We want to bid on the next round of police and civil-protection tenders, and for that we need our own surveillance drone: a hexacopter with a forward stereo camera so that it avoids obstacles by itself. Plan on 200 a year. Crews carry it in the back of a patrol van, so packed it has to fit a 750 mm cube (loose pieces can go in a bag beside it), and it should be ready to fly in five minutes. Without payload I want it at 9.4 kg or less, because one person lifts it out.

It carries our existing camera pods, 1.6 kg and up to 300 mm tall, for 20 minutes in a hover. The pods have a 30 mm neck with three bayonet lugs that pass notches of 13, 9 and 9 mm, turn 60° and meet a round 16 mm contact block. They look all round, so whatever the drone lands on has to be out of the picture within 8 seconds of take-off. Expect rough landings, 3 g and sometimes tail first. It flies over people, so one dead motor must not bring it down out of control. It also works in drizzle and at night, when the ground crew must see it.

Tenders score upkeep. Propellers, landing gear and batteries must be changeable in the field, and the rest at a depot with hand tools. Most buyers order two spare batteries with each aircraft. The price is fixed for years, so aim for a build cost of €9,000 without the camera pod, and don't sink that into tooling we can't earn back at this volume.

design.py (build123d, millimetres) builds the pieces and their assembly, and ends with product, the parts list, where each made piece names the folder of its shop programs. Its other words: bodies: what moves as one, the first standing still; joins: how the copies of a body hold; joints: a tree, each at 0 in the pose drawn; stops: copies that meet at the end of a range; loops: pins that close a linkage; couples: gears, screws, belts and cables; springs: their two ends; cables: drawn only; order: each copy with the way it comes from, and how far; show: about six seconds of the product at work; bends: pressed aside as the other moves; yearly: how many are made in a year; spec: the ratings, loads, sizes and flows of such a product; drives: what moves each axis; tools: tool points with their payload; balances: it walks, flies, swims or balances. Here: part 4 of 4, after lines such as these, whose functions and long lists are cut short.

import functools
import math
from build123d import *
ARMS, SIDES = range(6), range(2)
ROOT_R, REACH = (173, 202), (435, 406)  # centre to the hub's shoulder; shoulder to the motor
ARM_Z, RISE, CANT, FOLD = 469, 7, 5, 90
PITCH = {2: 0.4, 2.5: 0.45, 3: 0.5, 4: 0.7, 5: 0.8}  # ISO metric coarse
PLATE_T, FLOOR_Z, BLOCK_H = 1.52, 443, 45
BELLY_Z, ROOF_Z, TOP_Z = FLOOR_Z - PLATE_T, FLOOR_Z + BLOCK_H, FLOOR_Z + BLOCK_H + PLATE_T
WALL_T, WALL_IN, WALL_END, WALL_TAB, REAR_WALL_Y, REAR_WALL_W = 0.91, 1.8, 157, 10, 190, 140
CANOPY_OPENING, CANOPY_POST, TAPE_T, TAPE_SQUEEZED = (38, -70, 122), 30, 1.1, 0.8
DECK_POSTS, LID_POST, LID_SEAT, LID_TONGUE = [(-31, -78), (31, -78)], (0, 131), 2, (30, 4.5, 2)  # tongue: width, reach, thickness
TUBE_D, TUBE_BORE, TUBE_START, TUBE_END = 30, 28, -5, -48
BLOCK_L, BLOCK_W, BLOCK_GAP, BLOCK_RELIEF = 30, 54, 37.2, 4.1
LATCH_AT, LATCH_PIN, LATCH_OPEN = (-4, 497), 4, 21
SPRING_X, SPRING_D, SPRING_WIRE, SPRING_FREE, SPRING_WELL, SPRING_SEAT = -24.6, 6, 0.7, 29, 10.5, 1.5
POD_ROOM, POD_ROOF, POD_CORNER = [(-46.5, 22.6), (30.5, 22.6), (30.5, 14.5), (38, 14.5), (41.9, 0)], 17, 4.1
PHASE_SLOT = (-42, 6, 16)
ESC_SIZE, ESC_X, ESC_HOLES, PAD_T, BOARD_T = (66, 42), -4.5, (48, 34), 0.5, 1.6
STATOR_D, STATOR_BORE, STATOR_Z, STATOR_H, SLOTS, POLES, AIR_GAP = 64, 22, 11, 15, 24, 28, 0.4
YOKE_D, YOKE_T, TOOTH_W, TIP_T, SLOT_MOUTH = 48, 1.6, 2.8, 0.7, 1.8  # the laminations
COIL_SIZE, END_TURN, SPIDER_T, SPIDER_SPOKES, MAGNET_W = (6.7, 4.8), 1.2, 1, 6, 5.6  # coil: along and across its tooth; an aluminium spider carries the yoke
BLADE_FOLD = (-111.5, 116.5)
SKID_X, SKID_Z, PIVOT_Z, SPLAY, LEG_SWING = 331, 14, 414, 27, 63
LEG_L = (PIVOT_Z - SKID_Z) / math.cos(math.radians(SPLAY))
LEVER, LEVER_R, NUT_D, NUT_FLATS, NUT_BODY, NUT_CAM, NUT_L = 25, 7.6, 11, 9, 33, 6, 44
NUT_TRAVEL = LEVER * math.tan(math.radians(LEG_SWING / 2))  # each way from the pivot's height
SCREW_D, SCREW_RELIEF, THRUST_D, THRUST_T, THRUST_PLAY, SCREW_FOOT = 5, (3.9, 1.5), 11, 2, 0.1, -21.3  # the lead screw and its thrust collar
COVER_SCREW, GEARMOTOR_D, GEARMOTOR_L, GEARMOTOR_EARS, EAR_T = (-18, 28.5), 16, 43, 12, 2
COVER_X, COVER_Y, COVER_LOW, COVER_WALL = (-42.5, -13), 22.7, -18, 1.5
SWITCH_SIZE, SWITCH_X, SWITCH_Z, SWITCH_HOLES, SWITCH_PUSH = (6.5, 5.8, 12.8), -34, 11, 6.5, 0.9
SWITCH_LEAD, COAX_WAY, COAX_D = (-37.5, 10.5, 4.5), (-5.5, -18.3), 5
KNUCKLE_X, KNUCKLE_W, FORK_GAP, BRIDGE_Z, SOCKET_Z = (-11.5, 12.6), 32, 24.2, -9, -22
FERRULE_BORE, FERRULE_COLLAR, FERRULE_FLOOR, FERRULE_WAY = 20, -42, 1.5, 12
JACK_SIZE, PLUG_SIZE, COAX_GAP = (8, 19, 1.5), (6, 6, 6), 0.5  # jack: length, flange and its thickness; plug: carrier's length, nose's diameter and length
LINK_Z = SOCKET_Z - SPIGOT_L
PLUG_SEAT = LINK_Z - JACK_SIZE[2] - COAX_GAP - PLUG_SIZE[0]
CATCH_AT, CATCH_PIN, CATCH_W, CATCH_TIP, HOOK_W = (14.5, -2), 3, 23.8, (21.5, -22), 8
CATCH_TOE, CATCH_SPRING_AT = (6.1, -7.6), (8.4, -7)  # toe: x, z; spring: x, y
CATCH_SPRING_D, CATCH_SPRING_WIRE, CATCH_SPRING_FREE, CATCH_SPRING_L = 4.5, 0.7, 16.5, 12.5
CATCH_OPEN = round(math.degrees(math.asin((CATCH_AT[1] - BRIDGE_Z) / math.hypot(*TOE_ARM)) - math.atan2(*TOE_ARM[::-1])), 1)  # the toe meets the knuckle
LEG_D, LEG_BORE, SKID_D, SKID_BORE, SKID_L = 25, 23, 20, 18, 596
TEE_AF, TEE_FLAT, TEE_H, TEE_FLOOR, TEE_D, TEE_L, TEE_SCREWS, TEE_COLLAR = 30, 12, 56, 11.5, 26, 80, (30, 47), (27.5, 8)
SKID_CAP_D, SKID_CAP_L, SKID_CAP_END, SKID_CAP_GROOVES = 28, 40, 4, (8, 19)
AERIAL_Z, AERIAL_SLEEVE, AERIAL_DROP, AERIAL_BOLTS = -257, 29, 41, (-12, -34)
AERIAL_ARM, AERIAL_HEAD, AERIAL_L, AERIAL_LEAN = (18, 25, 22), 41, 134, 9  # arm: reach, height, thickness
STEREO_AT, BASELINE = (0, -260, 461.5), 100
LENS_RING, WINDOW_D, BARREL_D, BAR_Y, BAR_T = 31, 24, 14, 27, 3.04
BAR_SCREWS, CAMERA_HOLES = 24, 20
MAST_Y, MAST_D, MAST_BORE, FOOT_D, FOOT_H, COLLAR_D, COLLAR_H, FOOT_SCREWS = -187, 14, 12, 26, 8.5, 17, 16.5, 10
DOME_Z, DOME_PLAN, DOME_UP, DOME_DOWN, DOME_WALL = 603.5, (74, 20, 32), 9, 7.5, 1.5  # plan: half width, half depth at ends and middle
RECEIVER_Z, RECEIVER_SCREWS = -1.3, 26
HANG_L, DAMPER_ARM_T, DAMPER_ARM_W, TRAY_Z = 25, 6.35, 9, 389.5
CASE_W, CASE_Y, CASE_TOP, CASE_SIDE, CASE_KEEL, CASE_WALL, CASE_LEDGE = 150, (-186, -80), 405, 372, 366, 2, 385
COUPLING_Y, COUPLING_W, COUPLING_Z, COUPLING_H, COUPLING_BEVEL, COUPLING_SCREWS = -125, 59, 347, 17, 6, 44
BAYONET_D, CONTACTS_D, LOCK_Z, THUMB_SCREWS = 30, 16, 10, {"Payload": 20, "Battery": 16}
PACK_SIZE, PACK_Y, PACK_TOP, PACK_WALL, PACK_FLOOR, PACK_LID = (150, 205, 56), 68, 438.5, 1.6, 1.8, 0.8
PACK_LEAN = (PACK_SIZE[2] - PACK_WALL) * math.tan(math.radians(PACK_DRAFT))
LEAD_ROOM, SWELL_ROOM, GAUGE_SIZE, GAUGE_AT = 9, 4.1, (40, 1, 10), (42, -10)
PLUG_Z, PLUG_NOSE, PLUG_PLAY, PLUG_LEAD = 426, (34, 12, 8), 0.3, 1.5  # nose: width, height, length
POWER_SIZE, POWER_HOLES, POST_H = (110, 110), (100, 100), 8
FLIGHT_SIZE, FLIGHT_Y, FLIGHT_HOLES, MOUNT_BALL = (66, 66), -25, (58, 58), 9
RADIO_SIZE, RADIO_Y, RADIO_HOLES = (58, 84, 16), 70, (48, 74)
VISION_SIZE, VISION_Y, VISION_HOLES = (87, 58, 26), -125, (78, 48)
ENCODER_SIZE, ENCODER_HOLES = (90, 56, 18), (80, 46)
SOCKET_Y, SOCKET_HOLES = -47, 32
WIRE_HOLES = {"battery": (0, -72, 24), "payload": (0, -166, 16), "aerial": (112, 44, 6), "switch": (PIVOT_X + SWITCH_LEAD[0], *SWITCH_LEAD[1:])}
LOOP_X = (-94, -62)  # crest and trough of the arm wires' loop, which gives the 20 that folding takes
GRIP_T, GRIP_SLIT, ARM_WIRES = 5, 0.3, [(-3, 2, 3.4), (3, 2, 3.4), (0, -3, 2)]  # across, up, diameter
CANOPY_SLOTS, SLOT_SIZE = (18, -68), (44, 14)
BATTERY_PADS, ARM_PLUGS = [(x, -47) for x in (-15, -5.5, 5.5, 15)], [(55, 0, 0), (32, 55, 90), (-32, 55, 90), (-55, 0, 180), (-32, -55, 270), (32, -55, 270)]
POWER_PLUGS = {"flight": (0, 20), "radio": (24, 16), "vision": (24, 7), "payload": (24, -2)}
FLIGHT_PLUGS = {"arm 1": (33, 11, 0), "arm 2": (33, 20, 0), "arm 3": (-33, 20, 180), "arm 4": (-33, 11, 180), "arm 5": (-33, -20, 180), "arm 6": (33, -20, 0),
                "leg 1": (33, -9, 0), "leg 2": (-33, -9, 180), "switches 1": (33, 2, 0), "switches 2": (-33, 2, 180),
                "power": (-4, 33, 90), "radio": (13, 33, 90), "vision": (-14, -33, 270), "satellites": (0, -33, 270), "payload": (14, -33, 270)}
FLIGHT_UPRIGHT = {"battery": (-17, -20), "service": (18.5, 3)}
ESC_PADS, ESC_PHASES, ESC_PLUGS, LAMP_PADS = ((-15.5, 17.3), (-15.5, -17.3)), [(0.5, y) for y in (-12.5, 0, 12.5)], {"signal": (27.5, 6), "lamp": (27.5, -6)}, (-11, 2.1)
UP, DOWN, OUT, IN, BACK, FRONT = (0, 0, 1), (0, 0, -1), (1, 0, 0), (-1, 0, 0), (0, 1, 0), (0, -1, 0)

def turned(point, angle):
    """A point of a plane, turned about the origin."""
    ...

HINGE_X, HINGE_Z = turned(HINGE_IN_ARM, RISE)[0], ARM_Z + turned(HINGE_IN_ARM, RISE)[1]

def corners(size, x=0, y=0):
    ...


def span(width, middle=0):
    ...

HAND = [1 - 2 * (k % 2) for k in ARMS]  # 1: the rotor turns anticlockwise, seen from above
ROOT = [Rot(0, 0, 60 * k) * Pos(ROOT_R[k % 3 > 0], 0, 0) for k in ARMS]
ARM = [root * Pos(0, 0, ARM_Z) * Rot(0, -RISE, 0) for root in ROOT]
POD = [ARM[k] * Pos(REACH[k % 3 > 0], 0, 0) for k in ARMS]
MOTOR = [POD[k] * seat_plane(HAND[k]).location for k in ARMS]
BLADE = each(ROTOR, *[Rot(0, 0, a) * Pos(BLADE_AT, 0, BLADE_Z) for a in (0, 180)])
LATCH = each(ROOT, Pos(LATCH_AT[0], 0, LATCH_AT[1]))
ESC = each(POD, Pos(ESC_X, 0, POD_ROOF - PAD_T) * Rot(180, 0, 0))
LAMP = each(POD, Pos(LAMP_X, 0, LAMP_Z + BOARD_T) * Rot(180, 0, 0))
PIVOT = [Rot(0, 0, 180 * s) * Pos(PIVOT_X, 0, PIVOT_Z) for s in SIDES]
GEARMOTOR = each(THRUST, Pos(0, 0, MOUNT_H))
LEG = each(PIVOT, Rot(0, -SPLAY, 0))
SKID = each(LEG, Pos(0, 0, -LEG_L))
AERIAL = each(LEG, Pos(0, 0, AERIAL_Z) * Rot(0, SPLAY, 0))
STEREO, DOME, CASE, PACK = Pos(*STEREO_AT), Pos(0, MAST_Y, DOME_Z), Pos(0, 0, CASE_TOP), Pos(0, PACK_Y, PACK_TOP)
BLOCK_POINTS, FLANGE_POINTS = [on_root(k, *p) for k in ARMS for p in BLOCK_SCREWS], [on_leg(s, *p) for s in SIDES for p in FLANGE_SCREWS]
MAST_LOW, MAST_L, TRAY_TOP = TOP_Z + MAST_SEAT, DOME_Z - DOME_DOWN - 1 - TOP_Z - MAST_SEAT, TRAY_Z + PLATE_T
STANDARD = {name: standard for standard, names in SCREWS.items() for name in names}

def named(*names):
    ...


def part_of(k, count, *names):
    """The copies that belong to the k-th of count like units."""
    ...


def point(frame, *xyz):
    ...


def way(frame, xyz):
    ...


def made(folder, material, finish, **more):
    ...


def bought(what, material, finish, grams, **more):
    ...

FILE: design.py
def inside_threads(size, points, start, end):
    return {"threads": [{"male": False, "d": size, "pitch": PITCH[size], "from": [x, y, start], "to": [x, y, end]} for x, y in points]}


def carbon_tube(d, bore, length):
    return bought(f"carbon fibre tube {d} x {bore} x {length:.0f}, cut and drilled to order", "carbon fibre", "#303134 plastic", round(math.pi / 4 * (d * d - bore * bore) * length * 0.00155, 1))


def spacer_post(size, length, grams):
    return bought(f"hexagon standoff M{size} x {length}, female-female, aluminium", "aluminium 6061-T6", ANODISED, grams, **inside_threads(size, [(0, 0)], 0, length))


HARD, SOFT, SHEET, STAINLESS = "aluminium 7075-T6", "aluminium 6061-T6", "aluminium 5052-H32", "stainless steel 304"
ANODISED, GREY, SILVER = "#1d1d1f anodised", "#36373a paint", "#b9babd paint"
MOTOR_KIT, GEAR_MOTOR = "frameless brushless outrunner motor 6415, 180 KV, 44.4 V 58 A, 24 slots, 28 poles, N45SH magnets", "planetary gear motor 16 mm, 12 V 6 W, 400 rpm, 0.1 N m, with encoder and a shaft with two flats"
SWITCH_NAME, LINED = "subminiature microswitch with lever, 13 x 6, 3 A", "mild steel strip with sintered bronze and PTFE lining"
PIECES = {
    **{name: {"bought": standard, "material": "stainless steel A2", "finish": "stainless steel"} for name, standard in STANDARD.items()},
    **{name: made(name.lower().replace(" ", "_"), material, finish) for material, finish, names in (
        (HARD, ANODISED, ("Lower plate", "Upper plate", "Hinge block", "Arm sleeve", "Latch bracket", "Latch", "Blade hub", "Hub plate", "Retract bracket", "Knuckle", "Leg catch", "Leg ferrule", "Damper bar")),
        (SOFT, ANODISED, ("Pod CCW", "Pod CW", "Motor base", "Motor cap", "Mast foot", "Damper arm", "Payload coupling", "Battery rail", "Camera bar", "Retract motor mount")),
        (SHEET, GREY, ("Side wall", "Rear wall", "Damper tab", "Carrier lid")),
        (SOFT, "aluminium", ("Hanger",)),
        (STAINLESS, "stainless steel", ("Latch spring", "Catch spring")),
        ("stainless spring steel 301", "stainless steel", ("Pin keeper",)),
        ("stainless steel 420", "stainless steel", ("Hinge pin", "Pivot pin")),
        ("stainless steel 303", "stainless steel", ("Motor shaft", "Retract lead screw")),
        ("phosphor bronze", "bronze", ("Barrel nut",)),
        ("ASA", "#3a3b3e plastic", ("Deck",)),
        ("PA12", GREY, ("Stereo housing", "Stereo face", "Stereo hatch", "Dome bottom", "Dome top", "Carrier case")),
        ("PA12", "#2c2d30 plastic", ("Retract cover", "Tee joint", "Aerial clamp")),
        ("ABS V0", "#2c2d30 plastic", ("Battery case", "Battery lid")),
        ("PA12", SILVER, ("Canopy lid",)),
        ("PA6-GF30", "#404144 plastic", ("Blade CCW", "Blade CW")),
        ("PC", "#d4d4d8 plastic", ("Lamp cover",)),
        ("rubber EPDM", "black rubber", ("Skid cap",)),
        ("foam", "black foam", ("Lid tape",)),
        ("FR4", "green", ("Speed controller", "Lamp board", "Power board", "Flight board")),
    ) for name in names},
    "Side arm tube": carbon_tube(TUBE_D, TUBE_BORE, REACH[0] + TUBE_END - TUBE_START), "Corner arm tube": carbon_tube(TUBE_D, TUBE_BORE, REACH[1] + TUBE_END - TUBE_START),
    "Leg tube": carbon_tube(LEG_D, LEG_BORE, LEG_L + FERRULE_COLLAR - TEE_FLOOR), "Skid tube": carbon_tube(SKID_D, SKID_BORE, SKID_L), "Mast": carbon_tube(MAST_D, MAST_BORE, MAST_L),
    "Hinge clip": {"bought": "DIN6799 4"}, "Latch pin": {"bought": "ISO2338 4x20"}, "Catch pin": {"bought": "ISO2338 3x30"}, "Block dowel": {"bought": "ISO2338 3x8"}, "Clamp nut": {"bought": "ISO10511 M3"}, "Battery nut": {"bought": "CLINCH M4"},
    "Motor bearing outer ring": {"bought": "BEARING 698"}, "Motor bearing inner ring": {"bought": "BEARING 698"},
    "Hinge bush": bought("flanged plain bush 5 x 7 x 5, flange 11, plastic", "filled pa6 with solid lubricant", "dark grey plastic", 0.22),
    "Pivot bush": bought("flanged composite bush 8 x 10 x 7.5, flange 15", LINED, "tin-plated steel", 2.33),
    "Thrust bush": bought("flanged composite bush 6 x 8 x 4, flange 12", LINED, "tin-plated steel", 1.13),
    "Leg key": bought("parallel key DIN6885 A 5 x 5 x 16, steel C45", "steel C45", "bright steel", 2.93),
    "Preload washer": bought("wave spring washer for bearing 626, 18.6 x 15.3 x 0.25, 25 N", "spring steel", "bright steel", 0.172, flexible=True),
    "Motor stator": bought(MOTOR_KIT, "copper on silicon steel", "copper", 164),
    "Motor magnet ring": bought(MOTOR_KIT, "steel and neodymium magnets", "#1d1d1f paint", 80),
    "Bearing spacer": bought("spacer sleeve 8 x 11 x 12, aluminium", SOFT, "aluminium", 1.4), "Cap spacer": bought("spacer sleeve 8 x 11 x 7, aluminium", SOFT, "aluminium", 0.8),
    "Mast liner": bought("spacer sleeve 10.5 x 11.9 x 12, stainless", STAINLESS, "stainless steel", 2.3),
    "Blade spring": bought("stainless disc spring 16 x 8.2 x 0.4, 0.9 high, 154 N, to DIN 2093", "stainless spring steel 301", "stainless steel", 0.47, flexible=True),
    "Shaft washer": bought("heavy washer 4.3 x 11 x 2, stainless", STAINLESS, "stainless steel", 1.27), "Blade washer": bought("nylon washer 8.1 x 16 x 0.5", "PA6", "black plastic", 0.09),
    **{name: bought(what, "rubber", "black rubber", grams) for name, what, grams in (
        ("Battery grommet", "cable grommet, hole 24, bore 19, flange 28, panel 1.5", 1.6), ("Payload grommet", "cable grommet, hole 16, bore 12, flange 20, panel 1.5", 0.9),
        ("Aerial grommet", "cable grommet, hole 6, bore 4, flange 10, panel 1.5", 0.3), ("Switch grommet", "cable grommet, hole 4.5, bore 3.4, flange 6, panel 5.5", 0.1),
        ("Pod grommet", "oval cable grommet, slot 16 x 6, panel 3", 0.3), ("Coax sleeve", "slit rubber cable sleeve 5.2 x 2 x 3", 0.1), ("Cable grip", "slit three-way rubber cable grip insert 28 x 5", 3.3),
        ("Canopy grommet", "oval cable grommet, slot 44 x 14, panel 1.5", 0.8), ("Mast sleeve", "slit rubber cable sleeve 10.9 x 2.8 x 3", 0.3),
    )},
    "Thermal pad": bought("insulating thermal pad 66 x 42 x 0.5, 3 W/mK", "silicone", "grey rubber", 2.6),
    "Hub standoff": spacer_post(4, BLOCK_H, 4), "Power board post": spacer_post(3, POST_H, 0.4), "Hanging post": spacer_post(3, HANG_L, 1.4), "Canopy post": spacer_post(3, CANOPY_POST, 1.7),
    "Flight board damper": bought("flight controller damper ball 9 x 8, 20 Shore A, 0.2 N/mm", "silicone", "blue rubber", 0.35),
    "Retract motor": bought(GEAR_MOTOR, "steel", "steel", 38),
    "Retract motor shaft": bought(GEAR_MOTOR, STAINLESS, "stainless steel", 1.4),
    "Limit switch": bought(SWITCH_NAME, "PBT-GF30", "black plastic", 0.7, threads=[{"male": False, "d": 2, "pitch": PITCH[2], "from": [0, -SWITCH_SIZE[1] / 2, z], "to": [0, SWITCH_SIZE[1] / 2, z]} for z in span(SWITCH_HOLES)]),
    "Limit switch lever": bought(SWITCH_NAME, "stainless spring steel 301", "stainless steel", 0.1, flexible=True),
    "Aerial jack": bought("blind-mate coaxial jack, 50 ohm, in a flanged 16 mm carrier with funnel", "PBT-GF30", "black plastic", 3),
    "Aerial plug": bought("blind-mate coaxial plug, 50 ohm, sprung 1.5 mm and floating 0.5 mm in a 20 mm carrier", "PBT-GF30", "black plastic", 4),
    "Leg aerial": bought("blade antenna 2.4 GHz, 3 dBi", "ABS", "#2c2d30 plastic", 20),
    "Camera": bought("global shutter camera module 5 V 0.5 W, 1.2 MP, with lens", "aluminium and glass", "#2b303a paint", 14, **inside_threads(2.5, corners((CAMERA_HOLES, CAMERA_HOLES - 2)), 0, 6)),
    "Camera window": bought("coated glass window 24 x 1", "glass", "clear", 1.1),
    "GNSS receiver": bought("GNSS receiver with patch antenna and compass, 5 V 0.4 W", "FR4 and ceramic", "green", 28),
    "Radio module": bought("video and control radio module 2.4 GHz, 12 V 6 W", SOFT, "black paint", 85, **inside_threads(3, corners(RADIO_HOLES), 0, 6)),
    "Vision computer": bought("stereo vision computer module with heat sink, 12 V 8 W", SOFT, "black paint", 120, **inside_threads(3, corners(VISION_HOLES), 0, 6)),
    "Video encoder": bought("HD video encoder module with heat sink, 12 V 4 W", SOFT, "aluminium", 80, **inside_threads(3, corners(ENCODER_HOLES), 0, 6)),
    "Payload socket": bought("three-way panel socket for power, video and CAN", "zinc", "nickel", 8, **inside_threads(3, [(-19, 0), (19, 0)], 0, 7)),
    "Payload contacts": bought("round spring contact block, 12 pins, 16 mm", "PBT-GF30", "black plastic", 4),
    "Damper": bought("gimbal damper ball 23 x 19 for 12 mm holes, thick wall, 60 Shore A, 2 kg in tension", "silicone", "black rubber", 7), "Drop pin": bought("anti-drop pin for damper balls", "PA6", "black plastic", 0.6),
    "Drop washer": bought("push-on washer 3.7 x 13 x 1 for anti-drop pins", "PA6", "black plastic", 0.2),
    "Battery cells": bought("lithium polymer battery 12S, 44.4 V 12 Ah 30 C, 533 Wh, with protection, balancer, SMBus gauge, switch, 250 A slow fuse and thermistor", "lithium polymer", "#2a4f9a plastic", 2700),
    "Battery socket": bought("floating blind-mate battery socket, 2 poles of 200 A lasting and 400 A for 30 s, 4 data pins", "PA6-GF30 V0", "yellow plastic", 36, **inside_threads(3, [(s * SOCKET_HOLES / 2, 0) for s in (-1, 1)], 0, -6)),
    "Battery plug": bought("blind-mate battery plug, 2 poles of 200 A lasting and 400 A for 30 s, 4 data pins", "PA6-GF30 V0", "yellow plastic", 22),
    "Battery button": bought("membrane power button with four-lamp charge gauge, 3.3 V, 40 x 10", "PET", "black plastic", 0.6),
    **{f"{use} thumb screw": bought(f"knurled thumb screw M4 x {length} with nylon locking patch, aluminium head 16 x 9.5", STAINLESS, ANODISED, 4,
                                    threads=[{"male": True, "d": 4, "pitch": PITCH[4], "from": [0, 0, 0], "to": [0, 0, -length]}]) for use, length in THUMB_SCREWS.items()},
}

bodies, joints, stops, joins, springs, loops, couples, drives, bends, order, cables = {"frame": []}, [], [], [], [], [], [], [], [], [], []


def put(what, frame=Location(), towards=None, travel=30):
    """A step of assembly: these copies come in from that side of the frame."""
    step = {"put": [what] if isinstance(what, str) else what}
    return {**step, "from": way(frame, towards), "travel": travel} if towards else step


def drop(what, towards=UP, travel=30):
    return put(what, Location(), towards, travel)


def group(name, *steps):
    order.append({"group": name, "steps": list(steps)})


def hinge(name, on, moves, frame, xyz, axis, **more):
    joints.append({"name": name, "type": "hinge", "on": on, "moves": moves, "at": point(frame, *xyz), "axis": way(frame, axis), **more})


def join(how, first, *others):
    joins.extend([first, other, how] for other in others)


for k in ARMS:
    n, root, pod, motor = k + 1, ROOT[k], POD[k], MOTOR[k]
    of = lambda *names: part_of(k, 6, *names)
    hand = "CCW" if HAND[k] > 0 else "CW"
    tube = f"Corner arm tube-{k - k // 3}" if k % 3 else f"Side arm tube-{k // 3 + 1}"
    shell, blades, washers = f"Pod {hand}-{k // 2 + 1}", part_of(k // 2, 3, f"Blade {hand}"), of("Blade washer")
    outer, inner, bushes, side_screws = of("Motor bearing outer ring"), of("Motor bearing inner ring"), of("Hinge bush"), of("Sleeve screw")
    grips, dowels = of("Cable grip"), of("Block dowel")
    bodies[f"arm {n}"] = [tube, shell, *of("Arm sleeve", "Hinge bush", "Sleeve screw", "Cable grip", "Pod grommet", "Pinch screw", "Locating screw", "Thermal pad", "Speed controller", "Controller screw", "Lamp cover", "Lamp board",
                                           "Lamp board screw", "Lamp cover screw", "Motor base", "Motor screw, thread lock", "Motor stator", "Motor bearing outer ring", "Preload washer")]
    bodies[f"latch {n}"] = of("Latch")
    bodies[f"rotor {n}"] = of("Motor bearing inner ring", "Bearing spacer", "Cap spacer", "Motor magnet ring", "Motor cap", "Motor shaft", "Shaft washer", "Shaft screw, thread lock", "Blade hub",
                              "Hub screw", "Blade washer", "Blade spring", "Hub plate", "Blade bolt, thread lock")
    hinge(f"latch {n}", "frame", f"latch {n}", LATCH[k], (0, 0, 0), FRONT, range=[0, LATCH_OPEN])
    cleared = {f"leg release {k // 3 + 1}": 600} if k % 3 == 0 else {}
    hinge(f"arm fold {n}", "frame", f"arm {n}", root, (HINGE_X, 0, HINGE_Z), BACK, range=[0, FOLD], after={f"latch {n}": LATCH_OPEN, **cleared}, holds_by=[f"Latch-{n}", f"Arm sleeve-{n}"], lifted=True)
    hinge(f"rotor {n}", f"arm {n}", f"rotor {n}", motor, (0, 0, STATOR_Z), UP)
    for i, blade in enumerate(blades):
        name = f"blade {n}{'ab'[i]}"
        bodies[name] = [blade]
        hinge(name, f"rotor {n}", name, BLADE[2 * k + i], (0, 0, 0), (0, 0, HAND[k]), range=list(BLADE_FOLD), holds_by=[washers[2 * i + 1], blade])
        stops += [{"joint": name, "at": angle, "between": [blade, of("Hub screw")[(i + end + k) % 2]]} for end, angle in enumerate(BLADE_FOLD)]
    drives.append({"joint": f"rotor {n}", "by": of("Motor stator", "Motor magnet ring"), "rated": 1.4, "peak": 2.9, "speed": 6292 * 6})
    stops += [{"joint": f"arm fold {n}", "at": 0, "between": of("Arm sleeve", "Hinge block")}, {"joint": f"arm fold {n}", "at": FOLD, "between": [f"Arm sleeve-{n}", "Lower plate-1"]},
              {"joint": f"latch {n}", "at": 0, "between": of("Latch", "Arm sleeve")}, {"joint": f"latch {n}", "at": LATCH_OPEN, "between": of("Latch", "Hinge block")}]
    springs.append({"copy": f"Latch spring-{n}", "from": ["frame", point(root, SPRING_X, 0, ROOF_Z - SPRING_WELL)], "to": [f"latch {n}", point(root, SPRING_X, 0, LATCH_AT[1] + SPRING_SEAT)]})
    join("press", f"Arm sleeve-{n}", *bushes)
    join("glue", f"Arm sleeve-{n}", tube)
    join("clamp", shell, tube)
    join("press", tube, *grips)
    join("snap", shell, f"Pod grommet-{n}")
    join("press", f"Motor base-{n}", outer[0])
    join("press", f"Hinge block-{n}", *dowels)
    join("glue", f"Motor base-{n}", f"Motor stator-{n}")
    join("glue", f"Motor cap-{n}", f"Motor magnet ring-{n}")
    join("press", f"Motor shaft-{n}", f"Motor cap-{n}")
    join("press", f"Latch bracket-{n}", f"Latch pin-{n}")
    join("snap", f"Hinge pin-{n}", *of("Hinge clip"))
    group(f"bell {n}", put(of("Motor cap")), put(of("Motor magnet ring"), motor, DOWN), put(of("Motor shaft"), motor, UP, 45), put(of("Cap spacer"), motor, DOWN, 40))
    group(f"motor {n}", put(of("Motor base")), put([outer[0], inner[0]], motor, DOWN, 15), put(of("Bearing spacer"), motor, UP, 20), put(of("Preload washer"), motor, UP, 10), put([outer[1], inner[1]], motor, UP, 10), put(of("Motor stator"), motor, UP, 25),
          put(f"@bell {n}", motor, UP), put(of("Shaft washer"), motor, DOWN, 10), put(of("Shaft screw, thread lock"), motor, DOWN, 16))
    group(f"lamp {n}", put(of("Lamp cover")), put(of("Lamp board"), pod, UP, 10), put(of("Lamp board screw"), pod, UP, 10))
    group(f"tube {n}", put(tube), put(grips[1], pod, OUT, 8))
    group(f"sleeve {n}", put(of("Arm sleeve")), put(bushes[0], root, FRONT, 8), put(bushes[1], root, BACK, 8))
    group(f"block {n}", put(of("Hinge block")), put(dowels[:2], root, UP, 8), put(dowels[2:], root, DOWN, 10))
    group(f"pod {n}", put(shell), put(of("Pod grommet"), pod, UP, 6), put(f"@motor {n}", motor, UP, 10), put(of("Motor screw, thread lock"), motor, DOWN, 14), put(of("Thermal pad"), pod, DOWN, 40), put(of("Speed controller"), pod, DOWN, 40),
          put(of("Controller screw"), pod, DOWN, 40))
    # The speed controller comes with its leads on. Tube and sleeve slide over them, plugs first, and the slit grips clip on from the side.
    group(f"arm {n}", put(f"@pod {n}"), put(f"@tube {n}", pod, IN, 50), put(of("Locating screw"), pod, UP, 8), put(of("Pinch screw"), pod, FRONT, 16), put(grips[0], pod, IN, 8),
          put(f"@sleeve {n}", pod, IN, 55), put(side_screws[:2], root, FRONT, 8), put(side_screws[2:], root, BACK, 8), put(f"@lamp {n}", pod, DOWN, 15), put(of("Lamp cover screw"), pod, DOWN, 12),
          put(f"@block {n}", root, IN, 25), put(of("Hinge pin"), root, FRONT, 60), put(of("Hinge clip"), root, OUT, 10))
    group(f"propeller {n}", put(of("Blade hub")),
          *[put(what, motor, UP, 15) for what in (washers[::2], blades, washers[1::2], of("Blade spring"), of("Hub plate"), of("Blade bolt, thread lock"))])
    group(f"latch {n}", put(of("Latch bracket")), put(of("Latch"), root, UP, 15), put(of("Latch pin"), root, FRONT, 25))

for s in SIDES:
    n, pivot, leg = s + 1, PIVOT[s], LEG[s]
    of = lambda *names: part_of(s, 2, *names)
    bushes, thrust, keepers, keeper_screws, caps, switches, levers = of("Pivot bush"), of("Thrust bush"), of("Pin keeper"), of("Keeper screw, thread lock"), of("Skid cap"), of("Limit switch"), of("Limit switch lever")
    bodies[f"knuckle {n}"] = of("Knuckle", "Pivot pin", "Leg key", "Pin keeper", "Keeper screw, thread lock", "Catch spring", "Catch pin", "Aerial jack", "Coax sleeve")
    bodies[f"nut {n}"], bodies[f"lead screw {n}"], bodies[f"catch {n}"] = of("Barrel nut"), of("Retract lead screw", "Retract motor shaft"), of("Leg catch")
    bodies[f"leg {n}"] = of("Leg tube", "Leg ferrule", "Aerial plug", "Tee joint", "Tee screw", "Skid tube", "Skid cap", "Aerial clamp", "Leg aerial", "Aerial screw", "Clamp bolt", "Clamp nut")
    hinge(f"leg retract {n}", "frame", f"knuckle {n}", pivot, (0, 0, 0), FRONT, range=[0, LEG_SWING], lifted=True)
    joints.append({"name": f"nut {n}", "type": "slide", "on": "frame", "moves": f"nut {n}", "at": point(pivot, -LEVER, 0, NUT_TRAVEL), "axis": list(DOWN), "range": [0, 2 * NUT_TRAVEL]})
    hinge(f"lead screw {n}", "frame", f"lead screw {n}", GEARMOTOR[s], (0, 0, 0), UP)
    hinge(f"leg catch {n}", f"knuckle {n}", f"catch {n}", leg, (CATCH_AT[0], 0, CATCH_AT[1]), FRONT, range=[0, CATCH_OPEN])
    springs.append({"copy": f"Catch spring-{n}", "from": [f"knuckle {n}", point(leg, *CATCH_SPRING_AT, CATCH_TOE[1] - CATCH_SPRING_L)], "to": [f"catch {n}", point(leg, *CATCH_SPRING_AT, CATCH_TOE[1])]})
    joints.append({"name": f"leg release {n}", "type": "slide", "on": f"knuckle {n}", "moves": f"leg {n}", "at": point(leg, 0, 0, SOCKET_Z), "axis": way(leg, DOWN), "range": [0, 600],
                   "comes_out": True, "lifted": True, "after": {f"leg catch {n}": CATCH_OPEN}, "holds_by": of("Leg catch", "Leg ferrule")})
    loops.append({"between": [f"knuckle {n}", f"nut {n}"], "type": "slot", "at": point(pivot, -LEVER, 0, NUT_TRAVEL), "axis": list(BACK), "along": way(pivot, (-math.cos(math.radians(LEG_SWING / 2)), 0, math.sin(math.radians(LEG_SWING / 2))))})
    couples.append({"follows": f"lead screw {n}", "drive": f"nut {n}", "ratio": 360 / PITCH[SCREW_D], "between": of("Retract lead screw", "Barrel nut")})  # the screw drives the nut
    drives.append({"joint": f"leg retract {n}", "by": of("Retract motor", "Retract motor shaft"), "rated": 3, "peak": 6, "speed": 12, "brake": False})
    stops += [{"joint": f"leg retract {n}", "at": 0, "between": of("Knuckle", "Retract bracket")}, {"joint": f"leg release {n}", "at": 0, "between": of("Leg ferrule", "Knuckle")},
              {"joint": f"leg catch {n}", "at": 0, "between": of("Leg catch", "Knuckle")}, {"joint": f"leg catch {n}", "at": CATCH_OPEN, "between": of("Leg catch", "Knuckle")}]
    bends.extend([lever, f"Barrel nut-{n}"] for lever in levers)
    join("press", f"Retract bracket-{n}", *bushes, thrust[0])
    join("press", f"Retract motor mount-{n}", thrust[1])
    join("snap", f"Retract bracket-{n}", f"Switch grommet-{n}")
    join("press", f"Knuckle-{n}", f"Catch pin-{n}", f"Coax sleeve-{n}", f"Leg key-{n}")
    join("glue", f"Knuckle-{n}", f"Aerial jack-{n}")
    join("glue", f"Leg ferrule-{n}", f"Aerial plug-{n}")
    join("glue", f"Leg tube-{n}", f"Leg ferrule-{n}", f"Tee joint-{n}")
    join("glue", f"Tee joint-{n}", f"Skid tube-{n}")
    join("press", f"Skid tube-{n}", *caps)
    group(f"knuckle {n}", put(of("Knuckle")), put(of("Aerial jack"), leg, DOWN, 12), put(of("Coax sleeve"), leg, BACK, 5), put(of("Leg key"), leg, IN, 6), put(of("Catch spring"), leg, UP, 15))
    group(f"mount {n}", put(of("Retract motor mount")), put(thrust[1], pivot, DOWN, 10))
    group(f"ferrule {n}", put(of("Leg ferrule")), put(of("Aerial plug"), leg, UP, 65))
    group(f"cover {n}", put(of("Retract cover")), put([switches[0], levers[0]], pivot, OUT), put([switches[1], levers[1]], pivot, OUT), put(of("Switch screw"), pivot, BACK, 10))
    group(f"retract {n}", put(of("Retract bracket")), put(thrust[0], pivot, UP, 8), put(bushes[0], pivot, FRONT, 10), put(bushes[1], pivot, BACK, 10), put(f"@knuckle {n}", pivot, OUT, 50),
          put(of("Pivot pin"), pivot, FRONT, 36), put(keepers[0], pivot, FRONT, 8), put(keepers[1], pivot, BACK, 8), put(keeper_screws[:2], pivot, FRONT, 10), put(keeper_screws[2:], pivot, BACK, 10),
          put(of("Barrel nut"), pivot, FRONT, 45), put(of("Retract lead screw"), pivot, UP, 55), put(f"@mount {n}", pivot, UP, 10), put(of("Retract motor", "Retract motor shaft"), pivot, UP, 8), put(of("Retract motor screw"), pivot, UP, 14))
    group(f"aerial {n}", put(of("Aerial clamp")), put(of("Leg aerial"), pivot, IN, 12), put(of("Aerial screw"), pivot, UP, 12))
    group(f"leg {n}", put(of("Leg tube")), put(f"@ferrule {n}", leg, UP, 45), put(f"@aerial {n}", leg, DOWN, 200), drop(of("Clamp bolt"), FRONT, 40), drop(of("Clamp nut"), BACK, 10),
          put(of("Tee joint"), leg, DOWN, 50), put(of("Tee screw"), leg, OUT, 8), put(of("Skid tube"), leg, FRONT, 350),
          put(caps[0], leg, FRONT, 40), put(caps[1], leg, BACK, 40))

join("glue", "Stereo face-1", "Stereo housing-1", *named("Camera window"))
join("glue", "Mast-1", "Dome bottom-1", "Mast liner-1")  # the liner bears the mast screw
join("press", "Mast foot-1", "Mast sleeve-1")
join("snap", "Upper plate-1", *named("Canopy grommet"))
join("press", "Lower plate-1", "Battery nut-1")  # self-clinching
GROMMETS = named("Battery grommet", "Payload grommet", "Aerial grommet")
join("snap", "Lower plate-1", *GROMMETS)
join("glue", "Carrier case-1", "Payload contacts-1")
join("glue", "Battery case-1", "Battery lid-1", "Battery plug-1", "Battery cells-1", "Battery button-1")
join("glue", "Lid tape-1", "Deck-1")
for plate in ("Upper plate-1", "Flight board-1"):
    join("snap", plate, *named("Flight board damper"))
for i, plate in enumerate(("Damper tab-1", "Damper tab-2", "Damper bar-1", "Damper bar-1")):
    join("snap", f"Damper-{i + 1}", plate, f"Damper arm-{i % 2 + 1}")
for i in (1, 2):
    join("snap", f"Drop pin-{i}", f"Drop washer-{i}")

half = lambda name, i: part_of(i, 2, name)
group("cameras", drop("Camera bar-1", None), drop(named("Camera"), FRONT, 10), drop(named("Camera screw"), BACK, 12))
group("stereo face", drop("Stereo face-1", None), drop(named("Camera window"), FRONT, 5))
group("stereo", drop("Stereo housing-1", None), drop("@cameras", FRONT, 40), drop(named("Camera bar screw"), FRONT, 40), drop("@stereo face", FRONT, 8), drop("Stereo hatch-1", UP, 8), drop(named("Hatch screw"), UP, 10))
group("mast", drop("Dome bottom-1", None), drop("Mast-1", DOWN, 20), drop("Mast liner-1", DOWN, 15), drop("GNSS receiver-1", UP, 12), drop(named("Receiver screw"), UP, 12), drop("Dome top-1", UP, 12), drop(named("Dome screw"), DOWN, 14))
group("upper plate", drop("Upper plate-1", None), drop("Mast foot-1", UP, 5), drop(named("Mast foot screw"), DOWN, 10), drop(named("Canopy grommet"), UP, 5),
      drop(named("Flight board damper"), UP, 8), drop("Flight board-1", UP, 8), drop("Radio module-1", UP, 5), drop(named("Radio screw"), DOWN, 10), drop(named("Canopy post"), UP, 5), drop(named("Canopy post screw"), DOWN, 10))
group("deck", drop("Deck-1", None), drop("Lid tape-1", UP, 5))
group("carrier lid", drop("Carrier lid-1", None), drop("Video encoder-1", DOWN, 5), drop(named("Encoder screw"), UP, 10), drop("Payload socket-1", UP, 5), drop(named("Payload socket screw"), DOWN, 10))
for i in SIDES:
    group(f"damper arm {i + 1}", drop(half("Damper arm", i), None), drop(half("Hanging post", i), UP, 5), drop(half("Damper arm screw", i), DOWN, 14))
group("carrier", drop("Carrier case-1", None), drop("Payload contacts-1", DOWN, 18), drop("Payload coupling-1", DOWN, 15), drop("Payload thumb screw-1", BACK, 20), drop(named("Coupling screw"), UP, 45),
      drop("@carrier lid", UP, 22), drop(named("Carrier lid screw"), UP, 12),
      drop("Damper bar-1", UP, 5), drop(named("Damper bar screw"), UP, 12), drop(["Damper-3", "Damper-4"], UP, 10), drop("@damper arm 1", UP, 8), drop("@damper arm 2", UP, 8),
      drop(["Damper-1", "Damper-2"], DOWN, 12), drop("Hanger-1", OUT, 20), drop("Hanger-2", IN, 20), drop(half("Hanger screw", 0), OUT, 18), drop(half("Hanger screw", 1), IN, 18),
      drop(named("Damper tab"), DOWN, 8), drop(named("Tab screw"), DOWN, 10), drop(named("Drop pin"), UP, 45), drop(named("Drop washer"), DOWN, 5))
group("battery", drop("Battery case-1", None), drop("Battery plug-1", FRONT, 6), drop("Battery button-1", BACK, 5), drop("Battery cells-1", UP, 60), drop("Battery lid-1", UP, 8))
order += [drop("Lower plate-1", None), drop("Battery nut-1", UP, 5), *[step for k in ARMS for step in (drop(f"@arm {k + 1}", UP, 20), drop(named("Block screw")[4 * k:4 * k + 4], DOWN, 12))],
          drop(named("Hub standoff"), UP, 10), drop(named("Block screw")[len(BLOCK_POINTS):], DOWN, 12), drop("@retract 1", DOWN, 55), drop("@retract 2", DOWN, 55), drop(named("Retract screw"), DOWN, 14),
          drop("@cover 1", DOWN, 55), drop("@cover 2", DOWN, 55), drop(named("Retract cover screw"), DOWN, 8), drop(GROMMETS + named("Switch grommet"), UP, 8),
          drop(named("Battery rail"), DOWN, 10), drop(named("Rail screw"), UP, 10), drop("Battery socket-1", DOWN, 10), drop(named("Battery socket screw"), UP, 10),
          drop(named("Power board post"), UP, 10), drop(half("Power board screw", 0), DOWN, 8), drop("Power board-1", UP, 40), drop(half("Power board screw", 1), UP, 8),
          drop("Vision computer-1", UP, 50), drop(named("Vision screw"), DOWN, 10), drop(named("Side wall", "Rear wall"), UP, 50), drop("@stereo", FRONT, 40), drop(half("Stereo screw", 0), DOWN, 12),
          drop("@carrier", DOWN, 30), drop(named("Post top screw"), UP, 10), drop("@upper plate", UP, 20), drop(named("Upper plate screw"), UP, 12), drop(half("Stereo screw", 1), UP, 12), drop(named("Latch spring"), UP, 20),
          *[drop(f"@latch {k + 1}", UP, 15) for k in ARMS], drop(named("Latch bracket screw"), UP, 14), drop("Mast sleeve-1", UP, 20), drop("@mast", UP, 20), drop("Mast screw-1", FRONT, 10),
          {"put": ["@deck"], "path": [[0, 0, 40], [0, 90, 0]]}, drop(named("Deck screw"), UP, 10), {"put": ["Canopy lid-1"], "path": [[0, LID_TONGUE[1] + 1.5, 0], [0, 0, 15]]}, drop("Canopy screw-1", UP, 22),
          drop("@battery", BACK, 220), drop("Battery thumb screw-1", DOWN, 20)]
for s in SIDES:
    order += [put(f"{what}{s + 1}", LEG[s], towards, travel) for what, towards, travel in (("@leg ", DOWN, 55), ("Leg catch-", OUT, 18), ("Catch pin-", FRONT, 34))]
for k in ARMS:
    order += [put(f"@propeller {k + 1}", MOTOR[k], UP, 10), put(part_of(k, 6, "Hub screw"), MOTOR[k], UP, 25)]

# Supply rails
#   44.4 V: battery (12S, 30 C = 360 A, 250 A slow fuse) -> socket (200 A lasting, 400 A for 30 s) -> two 8 AWG pairs -> power board, shunt read to 500 A. The six drives take 156 A lasting, 348 A peak
#      -> a 50 A slow fuse and an XT60 for each arm, so that a fault costs one rotor -> 14 AWG pair -> speed controller (26 A lasting, 58 A for 30 s)
#   12 V, 5 A: step-down on the power board behind a 3 A fuse -> radio, vision computer, the flight board with the leg motors (1 A each at most), and through a 2 A fuse the payload socket
#   12 V, 0.5 A: step-down on each speed controller -> its gate drivers, its 3.3 V and the lamp
#   5 V, twice, joined by diodes: step-down on the flight board, and a reserve of 0.5 A on the power board with a 1 A fuse of its own -> satellite receiver, and 3.3 V for controller, sensors and leg encoders
# Drivers and inputs
#   rotor motors: three phase leads from the speed controller in each pod, which the flight board commands by the arm's signal lead; sensorless
#   lamps: a pair from the speed controller. Leg motors and their encoders: a bridge each on the flight board, leg lead. Limit switches: flight board, switch leads
#   satellite receiver and compass: flight board, mast lead. Cameras: vision computer. Leg antennas: radio, coaxial leads with a blind-mate pair at each knuckle
#   cell voltages and temperature: the battery's manager balances the cells and reports by SMBus, on the plug's data pins, to the charger or the flight board
#   There is no stop button: the motors stop on disarming or on loss of their signal; the battery's button switches the supply, and pulling the battery isolates everything.

def cable(d, colour, *stops):
    """Each stop is a body, a frame, and a point and a heading in that frame."""
    cables.append({"d": d, "finish": f"{colour} rubber", "through": [[body, point(frame, *xyz), way(frame, heading)] for body, frame, xyz, heading in stops]})


def fixed(*stops):
    return [("frame", Location(), xyz, heading) for xyz, heading in stops]


def on(body, frame, *stops):
    return [(body, frame, xyz, heading) for xyz, heading in stops]

def from_flight_board(plug, x=0):
    """Out of a plug of the flight board, and down through the upper plate's nearest opening."""
    px, py, angle = FLIGHT_PLUGS[plug]
    heading, slot = (*turned((1, 0), angle), 0), CANOPY_SLOTS[py < 0]
    return fixed(((px + x, FLIGHT_Y + py, FLIGHT_TOP + 2), heading), ((px + x, slot, ROOF_Z), DOWN) if angle % 180 else ((px + 14 * heading[0], FLIGHT_Y + py, ROOF_Z), DOWN))


POWER_TOP, FLIGHT_TOP, RADIO_Z = FLOOR_Z + POST_H + BOARD_T, TOP_Z + POST_H + BOARD_T, TOP_Z + RADIO_SIZE[2] / 2
from_power_board = lambda plug: fixed(((*POWER_PLUGS[plug], POWER_TOP + 5), UP))
POLES_OF_SUPPLY = ((-1, "red"), (1, "black"))
pack_wall, lead_hole = PACK_Y - PACK_SIZE[1] / 2 + PACK_WALL, WIRE_HOLES["battery"][1]
for x, y in BATTERY_PADS:
    (s, colour), e = POLES_OF_SUPPLY[x > 0], 1 if abs(x) > 10 else -1
    cable(6, colour, *fixed(((55 * s, pack_wall + LEAD_ROOM + 0.2, PLUG_Z - 10 + 3.2 * e), (-s, -0.5, 0)), ((10 * s, pack_wall, PLUG_Z + 3.2 * e), (-s, -0.5, 0))))
    cable(6, colour, *fixed((((7.5 + 3.5 * e) * s, SOCKET_Y - 9, PLUG_Z - 2 + 2 * e), FRONT), ((3.2 * s, lead_hole + 3.2 * e, FLOOR_Z), UP), ((0.8 * x, -65, 469 - 3 * e), (0, 1, 0.6)), ((x, y, POWER_TOP), (0, 0.3, -1))))
cable(2, "black", *fixed(((0, pack_wall + LEAD_ROOM + 0.2, PLUG_Z), FRONT), ((0, pack_wall, PLUG_Z), FRONT)))
cable(1.5, "black", *on("frame", PACK, *[((GAUGE_AT[0], PACK_SIZE[1] / 2 - y, GAUGE_AT[1]), FRONT) for y in (0, PACK_WALL + PACK_LEAN + 0.2)]))
x, y = FLIGHT_UPRIGHT["battery"]
cable(2, "black", *fixed(((-18, SOCKET_Y - 9, PLUG_Z + 2), FRONT), ((-7.9, lead_hole, FLOOR_Z), UP), ((-18, CANOPY_SLOTS[1], ROOF_Z), UP), ((x, FLIGHT_Y + y - 12, FLIGHT_TOP + 14), BACK), ((x, FLIGHT_Y + y, FLIGHT_TOP + 4), DOWN)))
for k in ARMS:
    arm, (x, y, angle), side = f"arm {k + 1}", ARM_PLUGS[k], k % 3 == 0
    through_arm = lambda y, z: [*on("frame", ROOT[k], ((-BLOCK_L - 4, y, 465 + z), OUT)), *on(arm, ARM[k], ((TUBE_START, y, z), OUT)), *on(arm, POD[k], ((TUBE_END, y, z), OUT))]
    loop = lambda y: on("frame", ROOT[k], ((LOOP_X[0], y, ROOF_Z - 6), OUT), ((LOOP_X[1], y, FLOOR_Z + 9), OUT))
    for (s, colour), pad, (*place, d) in zip(POLES_OF_SUPPLY, ESC_PADS, ARM_WIRES):
        start = on("frame", Pos(x, y, POWER_TOP + 4) * Rot(0, 0, angle), ((0, -3.6 * s, 0), OUT))
        slack = loop(16 * s if side else 14 * (1 - 2 * (k % 3 == 1)) + 3 * s)
        cable(d, colour, *start, *slack, *through_arm(*place), *on(arm, ESC[k], ((-34, pad[1] - 0.5 * s, 13), (1, -0.3 * s, -0.3)), ((*pad, BOARD_T + 1.7), (1, 0, -0.3))))
    slack = loop(20 * (1 - 2 * k // 3) if side else 0)
    cable(ARM_WIRES[2][2], "black", *from_flight_board(arm), *slack, *through_arm(*ARM_WIRES[2][:2]), *on(arm, ESC[k], ((-30, 0, 22.5), OUT), ((0, 6, 22), OUT), ((*ESC_PLUGS["signal"], BOARD_T + 4), DOWN)))
    for i, pad in enumerate(ESC_PHASES):
        y = 4 * (1 - i)
        cable(2.8, "black", *on(arm, ESC[k], ((*pad, BOARD_T + 1.4), (-0.1, 0, 1)), ((-12, -y, 19), IN), ((-29, -y, 19), IN)), *on(arm, POD[k], ((PHASE_SLOT[0], y, POD_ROOF), UP)),
              *on(arm, MOTOR[k], ((-33, y, 4), (1, 0, 0.3)), ((-YOKE_D / 2 - 1, y, STATOR_Z - END_TURN), (1, 0, 1))))
    for s, colour in POLES_OF_SUPPLY:
        x, y = ESC_PLUGS["lamp"]
        cable(1.2, colour, *on(arm, ESC[k], ((x, y - 0.7 * s, BOARD_T + 4), UP), ((10, y - 0.7 * s, 21), IN)), *on(arm, LAMP[k], ((LAMP_PADS[0], -s * LAMP_PADS[1], 0), (-1, 0, 1))))
for s in SIDES:
    n, hand = s + 1, 1 - 2 * s
    cable(2.6, "black", *from_flight_board(f"leg {n}"), *fixed(((70 * hand, -14, 478), (hand, 0.6, 0))), *on("frame", GEARMOTOR[s], ((-GEARMOTOR_D / 2, 0, GEARMOTOR_L - 6), OUT)))
    for e in (-1, 1):
        x, y = SWITCH_LEAD[0] + 0.9 * e, SWITCH_LEAD[1]
        cable(1.5, "black", *from_flight_board(f"switches {n}"), *on("frame", PIVOT[s], ((-58, y - 10, 56), OUT), ((x, y, FLOOR_Z - PIVOT_Z + 8), DOWN), ((x, y, 23), DOWN),
              ((COVER_X[0] + COVER_WALL + 1, COVER_Y - 3 - e, 16), DOWN), ((SWITCH_X - SWITCH_SIZE[0] / 2, COVER_Y - 3 - e, e * SWITCH_Z - 2), (0.5, 0, -1))))
    x, z = COAX_WAY
    detour = fixed(((-48, 40, 466), FRONT), ((-56, -26, 466), (-1, -1, 0)), ((-92, -42, 466), IN)) if s else fixed(((85, 58, 468), (1, -0.4, 0)))
    cable(1.8, "black", *fixed(((hand * RADIO_SIZE[0] / 2, RADIO_Y + 5, RADIO_Z), (hand, 0, 0)), ((hand * 47, RADIO_Y + 5, ROOF_Z), DOWN)), *detour,
          *fixed(((hand * WIRE_HOLES["aerial"][0], hand * WIRE_HOLES["aerial"][1], FLOOR_Z), DOWN)), *on("frame", PIVOT[s], ((-9, 40, -8), (0.3, -0.4, -1))),
          *on(f"knuckle {n}", LEG[s], ((x, KNUCKLE_W / 2, z), FRONT), ((x + 0.8, 4, z), (0.3, -1, -0.1)), ((0, 0, SOCKET_Z - 8), DOWN), ((0, 0, LINK_Z + JACK_SIZE[0]), DOWN)))
    cable(1.8, "black", *on(f"leg {n}", LEG[s], ((0, 0, PLUG_SEAT), DOWN), ((0, 0, AERIAL_Z + 8), DOWN), ((-LEG_D / 2, 0, AERIAL_Z - 6), IN)), *on(f"leg {n}", AERIAL[s], ((-AERIAL_ARM[0], 0, -12.5), IN)))
    cable(3, "black", *on("frame", STEREO, ((hand * BASELINE / 2, BAR_Y, 0), BACK), ((hand * 41, 70, 0), BACK)), *fixed(((hand * 32, VISION_Y - VISION_SIZE[1] / 2, 454), BACK)))
over, payload = FLOOR_Z + VISION_SIZE[2] + 7, WIRE_HOLES["payload"][1]
to_payload = lambda x: fixed(((x, -140, over), FRONT), ((x, payload, 456), DOWN), ((x, payload + 3, 424), DOWN), ((2 * x, CASE_Y[0] + 12.5, CASE_TOP + WALL_T + 3.5), FRONT))
cable(3, "black", *from_flight_board("power"), *fixed(((*POWER_PLUGS["flight"], POWER_TOP + 5), DOWN)))
cable(2.4, "black", *from_power_board("radio"), *fixed(((0, RADIO_Y - 14, TOP_Z), UP)))
cable(2, "black", *fixed(((FLIGHT_PLUGS["radio"][0], FLIGHT_Y + FLIGHT_SIZE[1] / 2, FLIGHT_TOP + 2), BACK), ((FLIGHT_PLUGS["radio"][0], RADIO_Y - RADIO_SIZE[1] / 2, RADIO_Z), BACK)))
cable(2.4, "black", *from_power_board("vision"), *fixed(((-22, -45, over + 2), (-0.4, -1, 0)), ((-24, VISION_Y + VISION_SIZE[1] / 2, 454), FRONT)))
cable(2, "black", *from_flight_board("vision"), *fixed(((-16, VISION_Y + VISION_SIZE[1] / 2, 454), FRONT)))
cable(3, "black", *from_power_board("payload"), *fixed(((26, -45, over), FRONT)), *to_payload(4))
cable(2, "black", *from_flight_board("payload"), *fixed(((10, -85, over + 3), FRONT)), *to_payload(0))
cable(3, "black", *fixed(((0, RADIO_Y + 14, TOP_Z), DOWN), ((-12, 66, over), FRONT), ((-16, -40, over + 4), FRONT)), *to_payload(-4))
cable(2.6, "black", *from_flight_board("satellites"), *fixed(((0, -85, over + 5), FRONT), ((0, MAST_Y + 14, over + 1), FRONT), ((0, MAST_Y, TOP_Z), UP), ((0, MAST_Y, DOME_Z + RECEIVER_Z), UP)))
cable(3, "black", *fixed(((0, CASE_Y[0] + 8, CASE_TOP + WALL_T), DOWN), ((0, COUPLING_Y - ENCODER_SIZE[1] / 2, CASE_TOP - 10), BACK)))
cable(4, "black", *fixed(((0, COUPLING_Y, CASE_TOP - ENCODER_SIZE[2]), DOWN), ((0, COUPLING_Y, COUPLING_Z + 22), DOWN)))

spin = lambda turns: {f"rotor {k + 1}": 360 * turns * HAND[k] for k in ARMS}
legs = lambda angle: {f"leg retract {s + 1}": angle for s in SIDES}
product = {
    "name": "Folding surveillance hexacopter drone",
    "yearly": 200,
    "pieces": PIECES,
    "bodies": bodies, "joins": joins, "joints": joints, "stops": stops, "springs": springs, "loops": loops, "couples": couples, "bends": bends, "drives": drives,
    "tools": [{"on": "Payload coupling-1", "at": [0, COUPLING_Y, COUPLING_Z], "payload_kg": 1.6}],
    "balances": True,
    "cables": cables,
    "order": order,
    "show": [{"move": spin(1), "seconds": 0.8, "steady": True}, {"move": {**spin(3.5), **legs(LEG_SWING)}, "seconds": 2, "steady": True},
             {"move": spin(4.5), "seconds": 0.8, "steady": True}, {"move": {**spin(7), **legs(0)}, "seconds": 2, "steady": True}],
    "spec": {"grams": 9400, "volts": 44.4, "watts": 1250, "run_hours": 0.34, "rpm": 2800, "use": "outdoor",
             "loads": [{"on": "Motor base-1", "newtons": 106, "way": way(MOTOR[0], UP), "at": point(MOTOR[0], 0, 0, 0)},  # full thrust
                       {"on": "Tee joint-1", "newtons": 180, "way": list(UP), "at": point(SKID[0], 0, 0, 0)},  # a landing at 3 g
                       {"on": "Skid tube-1", "newtons": 180, "way": list(UP), "at": point(SKID[0], 0, SKID_L / 2 - SKID_CAP_L / 2, 0)}]},  # the same, tail first
}
